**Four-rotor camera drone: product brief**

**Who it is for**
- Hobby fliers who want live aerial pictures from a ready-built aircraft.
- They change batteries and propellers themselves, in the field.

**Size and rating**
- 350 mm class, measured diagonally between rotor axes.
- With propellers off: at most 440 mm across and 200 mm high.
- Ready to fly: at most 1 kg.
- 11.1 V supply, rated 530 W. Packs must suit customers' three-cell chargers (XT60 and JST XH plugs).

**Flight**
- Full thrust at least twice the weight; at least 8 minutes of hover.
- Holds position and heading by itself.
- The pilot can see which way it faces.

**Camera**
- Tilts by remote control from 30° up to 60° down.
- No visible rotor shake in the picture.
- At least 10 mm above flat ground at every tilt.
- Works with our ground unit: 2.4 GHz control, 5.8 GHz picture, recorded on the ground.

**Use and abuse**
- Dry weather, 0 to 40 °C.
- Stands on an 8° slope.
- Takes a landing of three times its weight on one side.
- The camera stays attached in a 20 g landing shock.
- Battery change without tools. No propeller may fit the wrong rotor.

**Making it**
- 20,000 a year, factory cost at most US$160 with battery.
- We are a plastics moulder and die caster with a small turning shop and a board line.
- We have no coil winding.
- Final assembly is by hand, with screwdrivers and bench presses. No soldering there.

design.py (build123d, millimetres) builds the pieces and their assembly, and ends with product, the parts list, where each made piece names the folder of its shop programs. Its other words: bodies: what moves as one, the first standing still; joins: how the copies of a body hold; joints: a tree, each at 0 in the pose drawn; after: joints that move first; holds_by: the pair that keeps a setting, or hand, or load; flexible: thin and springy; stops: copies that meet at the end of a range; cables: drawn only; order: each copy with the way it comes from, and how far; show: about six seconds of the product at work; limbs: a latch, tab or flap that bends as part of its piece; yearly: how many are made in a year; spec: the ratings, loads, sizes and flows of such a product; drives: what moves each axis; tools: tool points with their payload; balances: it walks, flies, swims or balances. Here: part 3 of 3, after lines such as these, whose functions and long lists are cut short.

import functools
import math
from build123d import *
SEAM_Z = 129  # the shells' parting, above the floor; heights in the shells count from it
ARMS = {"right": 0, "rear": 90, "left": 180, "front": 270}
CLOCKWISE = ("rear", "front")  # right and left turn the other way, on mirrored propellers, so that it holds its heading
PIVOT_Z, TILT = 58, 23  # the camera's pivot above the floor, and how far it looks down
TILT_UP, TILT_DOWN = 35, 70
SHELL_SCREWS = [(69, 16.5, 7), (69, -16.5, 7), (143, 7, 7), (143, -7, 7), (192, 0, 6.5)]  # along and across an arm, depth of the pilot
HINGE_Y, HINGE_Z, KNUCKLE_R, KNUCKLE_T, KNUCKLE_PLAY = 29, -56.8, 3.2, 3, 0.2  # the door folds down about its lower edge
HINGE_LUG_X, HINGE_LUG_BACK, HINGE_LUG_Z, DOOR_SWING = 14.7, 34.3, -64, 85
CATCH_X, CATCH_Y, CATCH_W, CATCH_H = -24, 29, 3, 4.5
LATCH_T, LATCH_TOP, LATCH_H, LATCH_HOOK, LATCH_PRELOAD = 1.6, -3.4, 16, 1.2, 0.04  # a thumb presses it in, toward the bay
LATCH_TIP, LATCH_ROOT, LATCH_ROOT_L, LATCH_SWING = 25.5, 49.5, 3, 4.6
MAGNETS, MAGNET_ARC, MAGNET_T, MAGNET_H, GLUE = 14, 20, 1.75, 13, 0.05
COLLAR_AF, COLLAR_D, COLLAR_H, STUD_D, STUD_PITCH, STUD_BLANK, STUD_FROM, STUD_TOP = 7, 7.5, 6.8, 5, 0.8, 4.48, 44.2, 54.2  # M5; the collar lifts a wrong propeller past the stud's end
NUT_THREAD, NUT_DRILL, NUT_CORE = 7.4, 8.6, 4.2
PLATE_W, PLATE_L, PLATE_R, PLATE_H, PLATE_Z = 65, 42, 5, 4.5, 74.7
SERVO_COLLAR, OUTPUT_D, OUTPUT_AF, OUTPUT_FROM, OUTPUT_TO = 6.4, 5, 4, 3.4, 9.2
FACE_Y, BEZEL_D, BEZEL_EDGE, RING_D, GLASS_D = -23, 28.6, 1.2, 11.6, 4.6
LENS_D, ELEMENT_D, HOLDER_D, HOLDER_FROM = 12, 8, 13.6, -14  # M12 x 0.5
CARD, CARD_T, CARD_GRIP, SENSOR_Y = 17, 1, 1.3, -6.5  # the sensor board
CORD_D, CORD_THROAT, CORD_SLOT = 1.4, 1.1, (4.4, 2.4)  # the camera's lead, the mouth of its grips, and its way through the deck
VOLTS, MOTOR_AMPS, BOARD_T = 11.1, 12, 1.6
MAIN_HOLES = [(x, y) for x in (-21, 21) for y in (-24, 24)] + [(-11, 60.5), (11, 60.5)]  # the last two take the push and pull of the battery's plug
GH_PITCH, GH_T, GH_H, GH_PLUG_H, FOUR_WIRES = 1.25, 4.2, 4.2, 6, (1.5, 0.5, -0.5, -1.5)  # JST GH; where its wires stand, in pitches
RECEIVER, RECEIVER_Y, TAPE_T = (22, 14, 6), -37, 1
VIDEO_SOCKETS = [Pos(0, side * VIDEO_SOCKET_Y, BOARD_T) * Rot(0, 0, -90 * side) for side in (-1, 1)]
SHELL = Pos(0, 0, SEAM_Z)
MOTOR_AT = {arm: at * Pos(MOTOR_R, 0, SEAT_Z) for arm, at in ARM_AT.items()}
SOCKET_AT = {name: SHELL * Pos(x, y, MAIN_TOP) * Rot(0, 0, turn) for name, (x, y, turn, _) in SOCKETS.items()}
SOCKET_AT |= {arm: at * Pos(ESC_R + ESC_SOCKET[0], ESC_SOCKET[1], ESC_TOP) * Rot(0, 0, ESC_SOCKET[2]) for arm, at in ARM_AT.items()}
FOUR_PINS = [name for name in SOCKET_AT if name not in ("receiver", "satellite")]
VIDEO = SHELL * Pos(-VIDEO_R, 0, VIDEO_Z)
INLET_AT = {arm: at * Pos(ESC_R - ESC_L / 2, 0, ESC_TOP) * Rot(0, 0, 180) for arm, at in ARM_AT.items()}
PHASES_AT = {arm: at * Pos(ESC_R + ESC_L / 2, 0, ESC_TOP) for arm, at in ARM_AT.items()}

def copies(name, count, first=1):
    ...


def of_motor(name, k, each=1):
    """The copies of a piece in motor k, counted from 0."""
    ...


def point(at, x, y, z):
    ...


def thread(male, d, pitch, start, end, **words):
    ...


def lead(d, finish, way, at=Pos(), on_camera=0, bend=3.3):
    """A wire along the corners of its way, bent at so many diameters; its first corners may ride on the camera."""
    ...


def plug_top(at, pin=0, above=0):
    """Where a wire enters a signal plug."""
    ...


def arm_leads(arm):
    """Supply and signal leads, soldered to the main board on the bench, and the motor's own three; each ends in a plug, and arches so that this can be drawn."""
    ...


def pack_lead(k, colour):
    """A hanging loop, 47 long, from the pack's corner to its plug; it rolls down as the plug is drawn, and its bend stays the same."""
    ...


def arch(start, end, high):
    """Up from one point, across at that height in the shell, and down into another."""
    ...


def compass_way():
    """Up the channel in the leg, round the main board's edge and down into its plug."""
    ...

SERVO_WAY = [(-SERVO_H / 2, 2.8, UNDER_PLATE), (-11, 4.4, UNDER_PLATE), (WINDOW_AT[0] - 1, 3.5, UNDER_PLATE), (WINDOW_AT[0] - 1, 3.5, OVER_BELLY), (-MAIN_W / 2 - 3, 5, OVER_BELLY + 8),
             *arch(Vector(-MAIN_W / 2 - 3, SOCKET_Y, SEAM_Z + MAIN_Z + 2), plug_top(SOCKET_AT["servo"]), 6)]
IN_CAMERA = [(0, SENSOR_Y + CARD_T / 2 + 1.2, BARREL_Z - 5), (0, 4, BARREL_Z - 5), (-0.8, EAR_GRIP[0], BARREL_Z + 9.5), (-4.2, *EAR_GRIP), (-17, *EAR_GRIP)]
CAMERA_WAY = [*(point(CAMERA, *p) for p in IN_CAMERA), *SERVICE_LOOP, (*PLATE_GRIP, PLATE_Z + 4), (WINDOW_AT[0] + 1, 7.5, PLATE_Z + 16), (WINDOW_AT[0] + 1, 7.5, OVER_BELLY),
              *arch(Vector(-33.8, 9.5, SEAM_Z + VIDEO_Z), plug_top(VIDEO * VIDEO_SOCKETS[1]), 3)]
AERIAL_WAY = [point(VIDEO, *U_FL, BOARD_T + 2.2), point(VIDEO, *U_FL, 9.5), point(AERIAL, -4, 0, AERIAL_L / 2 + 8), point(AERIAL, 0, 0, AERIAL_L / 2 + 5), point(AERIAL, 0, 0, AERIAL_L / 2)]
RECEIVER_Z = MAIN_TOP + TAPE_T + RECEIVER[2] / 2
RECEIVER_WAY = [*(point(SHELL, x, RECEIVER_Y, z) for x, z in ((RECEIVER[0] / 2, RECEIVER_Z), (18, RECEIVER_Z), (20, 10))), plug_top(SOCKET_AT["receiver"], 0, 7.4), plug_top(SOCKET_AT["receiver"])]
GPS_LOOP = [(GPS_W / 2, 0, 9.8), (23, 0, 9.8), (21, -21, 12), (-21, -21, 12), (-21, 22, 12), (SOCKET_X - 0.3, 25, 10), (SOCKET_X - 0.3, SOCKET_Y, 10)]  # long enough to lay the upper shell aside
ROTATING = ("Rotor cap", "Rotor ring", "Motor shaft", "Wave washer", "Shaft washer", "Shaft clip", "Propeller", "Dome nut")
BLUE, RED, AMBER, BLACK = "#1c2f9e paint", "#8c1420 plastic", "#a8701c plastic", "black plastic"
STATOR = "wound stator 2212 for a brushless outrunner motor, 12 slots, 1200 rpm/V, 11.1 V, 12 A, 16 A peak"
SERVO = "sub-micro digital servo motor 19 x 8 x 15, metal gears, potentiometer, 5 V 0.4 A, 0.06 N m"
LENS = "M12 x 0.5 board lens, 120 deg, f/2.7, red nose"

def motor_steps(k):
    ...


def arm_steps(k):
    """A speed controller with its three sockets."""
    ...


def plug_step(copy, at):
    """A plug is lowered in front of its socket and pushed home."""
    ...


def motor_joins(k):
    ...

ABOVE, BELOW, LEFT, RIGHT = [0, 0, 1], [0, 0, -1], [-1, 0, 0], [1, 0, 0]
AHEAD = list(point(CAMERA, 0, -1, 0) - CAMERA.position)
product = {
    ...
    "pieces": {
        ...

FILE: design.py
        "Motor shaft": {"folder": "motor_shaft", "material": "stainless steel 420", "finish": "stainless steel", "threads": [thread(True, STUD_D, STUD_PITCH, (0, 0, STUD_FROM), (0, 0, STUD_TOP))]},
        "Left-hand motor shaft": {"folder": "motor_shaft_left", "material": "stainless steel 420", "finish": "stainless steel",
                                  "threads": [thread(True, STUD_D, STUD_PITCH, (0, 0, STUD_FROM), (0, 0, STUD_TOP), left=True)]},
        "Clockwise propeller": {"folder": "propeller_cw", "material": "PA6-GF30", "finish": BLACK},
        "Anticlockwise propeller": {"folder": "propeller_ccw", "material": "PA6-GF30", "finish": BLACK},
        "Dome nut": {"folder": "dome_nut", "material": "aluminium 6061-T6", "finish": "#e07a2c anodised", "threads": [thread(False, STUD_D, STUD_PITCH, (0, 0, 0), (0, 0, NUT_THREAD))]},
        "Left-hand dome nut": {"folder": "dome_nut_left", "material": "aluminium 6061-T6", "finish": "#e07a2c anodised",
                               "threads": [thread(False, STUD_D, STUD_PITCH, (0, 0, 0), (0, 0, NUT_THREAD), left=True)]},
        "Damper post": {"folder": "damper_post", "material": "silicone", "finish": "black rubber"},
        "Camera plate": {"folder": "camera_plate", "material": "PC", "finish": RED},
        "Camera bracket": {"folder": "camera_bracket", "material": "PC", "finish": RED},
        "Camera right half": {"folder": "camera_right", "material": "ABS", "finish": AMBER},
        "Camera left half": {"folder": "camera_left", "material": "ABS", "finish": AMBER},
        "Lens bezel": {"folder": "lens_bezel", "material": "TPE", "finish": BLACK},
        "Controller cover": {"folder": "controller_cover", "material": "ABS", "finish": "white plastic"},
        "Main board": {"folder": "main_board", "material": "FR4", "finish": "green plastic"},
        "Flight controller": {"folder": "flight_controller", "material": "FR4", "finish": "green plastic"},

        "Speed controller": {"folder": "speed_controller", "material": "FR4", "finish": "green plastic"},
        "Stator core": {"bought": STATOR, "material": "silicon steel", "finish": "blackened steel", "grams": 15},
        "Stator windings": {"bought": STATOR, "material": "copper", "finish": "copper", "grams": 7},
        "Rotor magnet": {"bought": "neodymium arc magnet N42SH, 13 x 4.2 x 1.75, for a motor's rotor", "material": "neodymium", "finish": "nickel", "grams": 0.73},
        "Bearing outer ring": {"bought": "BEARING 684"},
        "Bearing inner ring": {"bought": "BEARING 684"},
        "Shaft washer": {"bought": "shim washer 4 x 6 x 0.5, steel", "material": "steel", "finish": "steel", "grams": 0.06},
        "Wave washer": {"bought": "wave spring washer 6 x 4.1 x 0.1, free height 1.1, 6 N at 0.6", "material": "spring steel", "finish": "steel", "grams": 0.012, "flexible": True},
        "Anti-drop washer": {"bought": "large or penny washer ISO7093 M3, 9 x 0.8, zinc steel", "material": "steel", "finish": "zinc steel", "grams": 0.35},
        "Shaft clip": {"bought": "DIN6799 3.2"},
        "Motor screw": {"bought": "ISO7380 M3x6"},  # bought with a nylon locking patch, as are bracket and pivot screws
        **{name: {"bought": "TAPPING 2.2x8"} for name in ("Shell screw", "Skid screw", "Arm board screw", "Main board screw", "Camera screw")},
        **{name: {"bought": "TAPPING 2.2x6.5"} for name in ("Satellite screw", "Video screw")},
        "Stack screw": {"bought": "TAPPING 2.2x16"},
        "Stack spacer": {"bought": "round spacer M2.5 x 5, bore 2.7, outside 5, nylon", "material": "PA6", "finish": "white plastic", "grams": 0.08},
        "Plate insert": {"bought": "INSERT M2x3"},
        "Bracket screw": {"bought": "ISO4762 M2x4"},
        "Pivot screw": {"bought": "ISO10642 M2.5x6"},
        "Pivot bush": {"bought": "flanged plain bush 4 x 5.5 x 4, flange 9.5, plastic", "material": "filled pa6 with solid lubricant", "finish": "dark grey plastic", "grams": 0.12},
        "Tilt servo case": {"bought": SERVO, "material": "PA6", "finish": BLACK, "grams": 3.8},
        "Tilt servo output": {"bought": SERVO, "material": "brass", "finish": "brass", "grams": 0.6, "threads": [thread(False, 2.5, 0.45, (OUTPUT_TO, 0, 0), (OUTPUT_TO - 5.2, 0, 0))]},
        "Lens barrel": {"bought": LENS, "material": "aluminium", "finish": "#c8201e anodised", "grams": 3, "threads": [thread(True, LENS_D, 0.5, (0, 0, 3), (0, 0, SENSOR_Y - FACE_Y - 3))]},
        "Lens glass": {"bought": LENS, "material": "glass", "finish": "#30100e plastic", "grams": 0.5},
        "Sensor board": {"bought": "image sensor module 1080p with AHD output, 17 x 17, with M12 lens holder and lead, 5 V 0.1 A", "material": "FR4", "finish": BLACK, "grams": 2.5,
                         "threads": [thread(False, LENS_D, 0.5, (0, 0, HOLDER_FROM - SENSOR_Y), (0, 0, -1.5))]},
        "Video board": {"bought": "video encoder and 5.8 GHz transmitter module, 27 x 27, with aluminium heat sink and U.FL socket, 5 V 0.25 A", "material": "FR4", "finish": "green plastic", "grams": 7},
        "Video aerial": {"bought": "5.8 GHz sleeve dipole aerial 3.6 x 28, on a U.FL lead", "material": "PC", "finish": BLACK, "grams": 1},
        "Compass": {"bought": "three-axis compass module, potted, 12 x 6 x 2.4, I2C, with lead, 5 V 0.002 A", "material": "FR4", "finish": BLACK, "grams": 0.4},
        "Radio receiver": {"bought": "2.4 GHz serial radio receiver, cased, 5 V 0.05 A", "material": "ABS", "finish": "white plastic", "grams": 4},
        "Receiver tape": {"bought": "double-sided foam tape 20 x 12 x 1", "material": "foam", "finish": "grey foam", "grams": 0.1},
        "Satellite module": {"bought": "GNSS module with patch aerial, 32 x 32, 5 V 0.05 A", "material": "FR4", "finish": "#c9b89a plastic", "grams": 12},
        "Battery": {"bought": "lithium polymer battery pack 3S 11.1 V 2200 mAh 30C, short type 74 x 33 x 26, with protection and thermistor, and a JST XH balance socket", "material": "lithium polymer", "finish": "dark grey plastic", "grams": 160},
        "Battery pad": {"bought": "self-adhesive foam pad 22 x 20 x 6", "material": "foam", "finish": "grey foam", "grams": 0.2},
        "Door pad": {"bought": "self-adhesive firm foam pad 22 x 8 x 4", "material": "foam", "finish": "grey foam", "grams": 0.1},
        "Battery socket": {"bought": "XT60 board connector, male, 60 A", "material": "PA6", "finish": "yellow plastic", "grams": 3.5},
        "Battery plug": {"bought": "XT60 plug, female, 60 A", "material": "PA6", "finish": "yellow plastic", "grams": 3.5},
        "Arm socket": {"bought": "XT30PW board connector, male, 30 A", "material": "PA6", "finish": "yellow plastic", "grams": 1.2},
        "Arm plug": {"bought": "XT30U plug, female, 30 A", "material": "PA6", "finish": "yellow plastic", "grams": 0.9},
        "Motor socket": {"bought": "MR30PW board connector, male, 3 poles, 30 A", "material": "PA6", "finish": "yellow plastic", "grams": 1.6},
        "Motor plug": {"bought": "MR30 plug, female, 3 poles, 30 A", "material": "PA6", "finish": "yellow plastic", "grams": 1.3},
        "Signal socket": {"bought": "JST GH socket BM04B, 4 pins", "material": "PA6", "finish": "white plastic", "grams": 0.2},
        **{name: {"bought": "JST GH plug GHR-04V", "material": "PA6", "finish": "white plastic", "grams": 0.1} for name in ("Signal plug", "Video plug")},
        "Receiver socket": {"bought": "JST GH socket BM03B, 3 pins", "material": "PA6", "finish": "white plastic", "grams": 0.17},
        "Receiver plug": {"bought": "JST GH plug GHR-03V", "material": "PA6", "finish": "white plastic", "grams": 0.08},
        "Satellite socket": {"bought": "JST GH socket BM06B, 6 pins", "material": "PA6", "finish": "white plastic", "grams": 0.3},
        "Satellite plug": {"bought": "JST GH plug GHR-06V", "material": "PA6", "finish": "white plastic", "grams": 0.15},
        "Stacker socket": {"bought": "pin socket 2 x 10, 1.27 mm, surface mount", "material": "PA6", "finish": BLACK, "grams": 0.3},
        "Stacker header": {"bought": "pin header 2 x 10, 1.27 mm, surface mount", "material": "PA6", "finish": BLACK, "grams": 0.2},
    },
    "bodies": {
        "frame": ["Lower shell-1"],
        **{f"{arm} rotor": [*(of_motor(name, k)[0] for name in ROTATING), *of_motor("Rotor magnet", k, MAGNETS), *of_motor("Bearing inner ring", k, 2)] for k, arm in enumerate(ARMS)},
        "camera": ["Camera right half-1", "Camera left half-1", "Tilt servo output-1", "Pivot screw-1", "Pivot bush-1", *copies("Camera screw", 2),
                   "Lens bezel-1", "Lens barrel-1", "Lens glass-1", "Sensor board-1"],
        "door": ["Battery door-1", "Door pad-1"],
    },
    "joins": [
        *[join for k in range(4) for join in motor_joins(k)],
        *[[piece, "Lower shell-1", "glue"] for piece in copies("Lamp window", 4)],
        *[[piece, other, "snap"] for piece in copies("Damper post", 4) for other in ("Lower shell-1", "Camera plate-1")],
        *[[piece, "Camera plate-1", "press"] for piece in copies("Plate insert", 2)],  # knurled and melted in
        *[[piece, "Main board-1", "solder"] for piece in ("Battery socket-1", *copies("Signal socket", 3), "Receiver socket-1", "Satellite socket-1", "Stacker socket-1")],
        *[[piece, f"Speed controller-{k + 1}", "solder"] for k in range(4) for piece in arm_steps(k)["steps"][1]["put"]],
        *[[f"Signal plug-{k + 1}", f"Signal socket-{k + 1}", "press"] for k in range(len(FOUR_PINS))], ["Receiver plug-1", "Receiver socket-1", "press"], ["Satellite plug-1", "Satellite socket-1", "press"],
        *[[piece, "Video board-1", "press"] for piece in copies("Video plug", 2)],  # all these latch, and a finger frees them
        *[[f"{name} plug-{k + 1}", f"{name} socket-{k + 1}", "press"] for name, count in (("Battery", 1), ("Arm", 4), ("Motor", 4)) for k in range(count)],  # held by their sprung contacts, and pulled by hand
        *[[f"Anti-drop pin-{k}", other, "press"] for k in (1, 2) for other in ("Lower shell-1", f"Anti-drop washer-{k}")],
        ["Video aerial-1", "Lower shell-1", "glue"], ["Compass-1", "Compass skid-1", "glue"], ["Door pad-1", "Battery door-1", "glue"],
        ["Stacker header-1", "Flight controller-1", "solder"],
        ["Receiver tape-1", "Main board-1", "glue"], ["Radio receiver-1", "Receiver tape-1", "glue"],
        ["Battery pad-1", "Lower shell-1", "glue"], ["Battery-1", "Lower shell-1", "rests"],  # the shut door also squeezes it between the two pads
        ["Hinge pin-1", "Lower shell-1", "press"], ["Pivot bush-1", "Camera left half-1", "press"], ["Lens bezel-1", "Camera right half-1", "snap"], ["Lens bezel-1", "Camera left half-1", "snap"],
    ],
    "joints": [
        *[{"name": f"{arm} rotor", "type": "hinge", "on": "frame", "moves": f"{arm} rotor", "at": list(at.position), "axis": BELOW if arm in CLOCKWISE else ABOVE} for arm, at in MOTOR_AT.items()],
        {"name": "camera tilt", "type": "hinge", "on": "frame", "moves": "camera", "at": [0, 0, PIVOT_Z], "axis": RIGHT, "range": [-TILT_UP - TILT, TILT_DOWN - TILT]},
        {"name": "door", "type": "hinge", "on": "frame", "moves": "door", "at": [0, HINGE_Y, SEAM_Z + HINGE_Z], "axis": LEFT, "range": [0, DOOR_SWING],
         "after": {"latch": LATCH_SWING}, "holds_by": ["latch", "Lower shell-1"]},
    ],
    "stops": [{"joint": "door", "at": DOOR_SWING, "between": ["Battery door-1", "Lower shell-1"]}],
    "limbs": [{"name": "latch", "of": "Battery door-1", "box": [[CATCH_X - LATCH_HOOK - 1, LATCH_TIP - 1, LATCH_TOP - LATCH_H - 1], [CATCH_X + LATCH_T + 0.5, LATCH_ROOT - 0.8, 1]],
               "at": [CATCH_X + LATCH_T / 2, LATCH_ROOT - 0.8, 0], "axis": ABOVE, "range": [0, LATCH_SWING]}],
    "drives": [
        *[{"joint": f"{arm} rotor", "by": [f"Stator windings-{k + 1}", of_motor("Rotor magnet", k, MAGNETS)[0]], "rated": 0.09, "peak": 0.11, "speed": 64000} for k, arm in enumerate(ARMS)],
        {"joint": "camera tilt", "by": ["Tilt servo case-1", "Tilt servo output-1"], "rated": 0.02, "peak": 0.06, "speed": 90},
    ],
    "tools": [{"on": "Camera plate-1", "at": [0, 0, PLATE_Z - PLATE_H], "payload_kg": 0.05}],
    # Rails. 11.1 V, 48 A (56 A peak): battery, 14 AWG leads, XT60, the main board's planes, then a 25 A fuse, an 18 AWG pair and an XT30 to each speed controller.
    #   Flight 5 V, 0.3 A: its own converter, behind a 1 A fuse, to flight controller, receiver, satellite module and buzzer, and through 100 ohms to the compass; nothing else of it leaves the shell.
    #   Payload 5 V, 0.75 A: a second converter, behind a 1 A fuse, and a 0.75 A fuse each to the servo and to the video board, which feeds the camera. 3.3 V, 0.1 A: the flight controller's regulator.
    # Each motor, 12 A (14 A peak, the limit in its speed controller's firmware): three 20 AWG phases and an MR30 from its speed controller, which reads the rotor's angle from their back-EMF, and its own heat from a thermistor.
    # Each speed controller, four 28 AWG wires: throttle, from a timer of the flight controller; ground; direction, which the main board grounds for the two clockwise rotors; status, for the arm's lamp.
    #   The front arm's status wire is grounded, so its lamp stays red; the other three show green, and blink red with the buzzer for no fix, lost link or a low battery.
    # Tilt servo, with its own potentiometer: three wires. Camera: supply, ground, video and control, to the video board; that has supply and a serial pair from the main board, and a coax to its aerial.
    # Receiver: three wires. Satellite module and compass: four wires each; the compass has an I2C bus of its own. Set-up and firmware go by the USB socket behind the battery door, whose data lines have a TVS array.
    # There is no brake, fan or stop button: the motors stop on disarming or loss of signal, and the battery plug isolates everything.
    "cables": [  # the leads of camera, compass, receiver and satellite module are drawn as their sleeved bundles
        *[wire for arm in ARMS for wire in arm_leads(arm)],
        pack_lead(0, "black plastic"), pack_lead(1, "red plastic"),
        *[lead(0.7, colour, SERVO_WAY, Pos(0, 0.75 * k, 0)) for k, colour in ((-1, "black plastic"), (0, "red plastic"), (1, "white plastic"))],
        lead(CORD_D, "black plastic", CAMERA_WAY, on_camera=len(IN_CAMERA)),
        *[lead(0.8, colour, arch(plug_top(SOCKET_AT["video"], pin), plug_top(VIDEO * VIDEO_SOCKETS[0], pin), 7 + 0.9 * pin))
          for pin, colour in zip(FOUR_WIRES, ("white plastic", "yellow plastic", "black plastic", "red plastic"))],
        lead(1.1, "black plastic", AERIAL_WAY),
        lead(CORD_D, "black plastic", compass_way()),
        lead(CORD_D, "grey plastic", RECEIVER_WAY),
        lead(CORD_D, "grey plastic", [*(point(SHELL, *p) for p in GPS_LOOP), plug_top(SOCKET_AT["satellite"])]),
        lead(1, "grey plastic", [(-RECEIVER[0] / 2, RECEIVER_Y, RECEIVER_Z), (-17, RECEIVER_Y, RECEIVER_Z), (-11, -60, 5), (-10, -78, 5)], SHELL),  # the receiver's aerial
    ],
    "order": [
        {"put": ["Lower shell-1"]},
        {"put": copies("Lamp window", 4), "from": ABOVE, "travel": 25},
        {"group": "right skid", "steps": [{"put": ["Compass skid-1"]}, {"put": ["Compass-1"], "from": LEFT, "travel": 8}]},
        {"put": ["@right skid"], "from": BELOW, "travel": 14},  # the compass's plug goes through the socket first
        {"put": ["Skid-1"], "from": BELOW, "travel": 14},
        {"put": copies("Skid screw", 4), "from": BELOW, "travel": 15},
        {"group": "camera mount", "steps": [
            {"put": ["Camera bracket-1"]},
            {"put": ["Tilt servo case-1", "Tilt servo output-1"], "from": ABOVE, "travel": 22},
            {"group": "plate", "steps": [{"put": ["Camera plate-1"]}, {"put": copies("Plate insert", 2), "from": ABOVE, "travel": 5},
                                         {"put": copies("Damper post", 4), "from": BELOW, "travel": 52}]},  # each is drawn through by its tail
            {"put": ["@plate"], "from": ABOVE, "travel": 16},
            {"put": copies("Bracket screw", 2), "from": BELOW, "travel": 25},
            {"put": ["Camera right half-1"], "from": RIGHT, "travel": 35},
            {"put": ["Pivot screw-1"], "from": RIGHT, "travel": 12},
            {"group": "optics", "steps": [{"put": ["Sensor board-1"]}, {"put": ["Lens barrel-1", "Lens glass-1"], "from": AHEAD, "travel": 8}]},
            {"put": ["@optics"], "from": LEFT, "travel": 25},
            {"group": "left half", "steps": [{"put": ["Camera left half-1"]}, {"put": ["Pivot bush-1"], "from": RIGHT, "travel": 12}]},
            {"put": ["@left half"], "from": LEFT, "travel": 35},
            {"put": copies("Camera screw", 2), "from": LEFT, "travel": 22},
            {"put": ["Lens bezel-1"], "from": AHEAD, "travel": 10}]},
        {"put": ["@camera mount"], "from": BELOW, "travel": 20},  # the tails are pulled from above, in the empty shell, until the buttons spring through
        *[step for k in (1, 2) for step in (
            {"group": f"keeper {k}", "steps": [{"put": [f"Anti-drop pin-{k}"]}, {"put": [f"Anti-drop washer-{k}"], "from": ABOVE, "travel": 45}]},
            {"put": [f"@keeper {k}"], "from": BELOW, "travel": 45})],
        {"put": ["Video board-1", "Video aerial-1"], "from": ABOVE, "travel": 15},
        {"put": copies("Video screw", 4), "from": ABOVE, "travel": 15},
        *[step for k in range(4) for step in (arm_steps(k), {"put": [f"@speed controller {k + 1}"], "from": ABOVE, "travel": 15})],
        {"put": copies("Arm board screw", 8), "from": ABOVE, "travel": 15},
        *[step for k in range(4) for step in (motor_steps(k), {"put": [f"@motor {k + 1}"], "from": ABOVE, "travel": 15})],
        {"put": copies("Motor screw", 16), "from": BELOW, "travel": 15},
        *[plug_step(copy, at) for copy, at in zip(copies("Motor plug", 4), PHASES_AT.values())],
        {"group": "main board", "steps": [  # the arms' leads, with their plugs, are soldered in here, where both sides are free
            {"put": ["Main board-1"]},
            {"put": ["Battery socket-1"], "from": BELOW, "travel": 6},
            {"put": [*copies("Signal socket", 3), "Receiver socket-1", "Satellite socket-1", "Stacker socket-1", "Receiver tape-1"], "from": ABOVE, "travel": 8},
            {"put": ["Radio receiver-1"], "from": ABOVE, "travel": 8}]},
        {"put": ["@main board"], "from": ABOVE, "travel": 35},
        {"put": copies("Main board screw", len(MAIN_HOLES)), "from": ABOVE, "travel": 25},
        *[plug_step(copy, at) for copy, at in zip(copies("Arm plug", 4), INLET_AT.values())],
        {"put": copies("Stack spacer", 4), "from": ABOVE, "travel": 15},
        {"group": "controller", "steps": [{"put": ["Flight controller-1"]}, {"put": ["Stacker header-1"], "from": BELOW, "travel": 5}]},
        {"put": ["@controller"], "from": ABOVE, "travel": 15},
        {"put": ["Controller cover-1"], "from": ABOVE, "travel": 15},
        {"put": copies("Stack screw", 4), "from": ABOVE, "travel": 25},
        {"put": [*copies("Signal plug", len(FOUR_PINS)), *copies("Video plug", 2), "Receiver plug-1", "Satellite plug-1"], "from": ABOVE, "travel": 12},
        {"group": "top", "steps": [
            {"put": ["Upper shell-1"]},
            {"put": ["Satellite module-1"], "from": BELOW, "travel": 20},
            {"put": copies("Satellite screw", 4), "from": BELOW, "travel": 20}]},
        {"put": ["@top"], "from": ABOVE, "travel": 55},
        {"put": copies("Shell screw", 4 * len(SHELL_SCREWS)), "from": BELOW, "travel": 35},
        {"put": [of_motor("Propeller", k)[0] for k in range(4)], "from": ABOVE, "travel": 20},
        {"put": [of_motor("Dome nut", k)[0] for k in range(4)], "from": ABOVE, "travel": 10},
        {"group": "door", "steps": [{"put": ["Battery door-1"]}, {"put": ["Door pad-1"], "from": [0, -1, 0], "travel": 25}]},
        {"put": ["Battery pad-1"], "from": [0, 1, 0], "travel": 90},
        {"put": ["Battery-1"], "from": [0, 1, 0], "travel": 90},  # its plug comes on its leads; the owner fits both through the open door
        {"put": ["Battery plug-1"], "from": BELOW, "travel": 9},
        {"put": ["@door"], "from": [0, 1, 0], "travel": 45},
        {"put": ["Hinge pin-1"], "from": LEFT, "travel": 35},
    ],
    "show": [
        {"move": {f"{arm} rotor": 720 for arm in ARMS}, "seconds": 1.2},
        {"move": {**{f"{arm} rotor": 2520 for arm in ARMS}, "camera tilt": TILT_DOWN - TILT}, "seconds": 1.5, "steady": True},
        {"move": {**{f"{arm} rotor": 4680 for arm in ARMS}, "camera tilt": -TILT_UP - TILT}, "seconds": 1.8, "steady": True},
        {"move": {**{f"{arm} rotor": 6480 for arm in ARMS}, "camera tilt": 0}, "seconds": 1.5, "steady": True},
    ],
    "spec": {"grams": 883, "volts": VOLTS, "watts": 530},
}
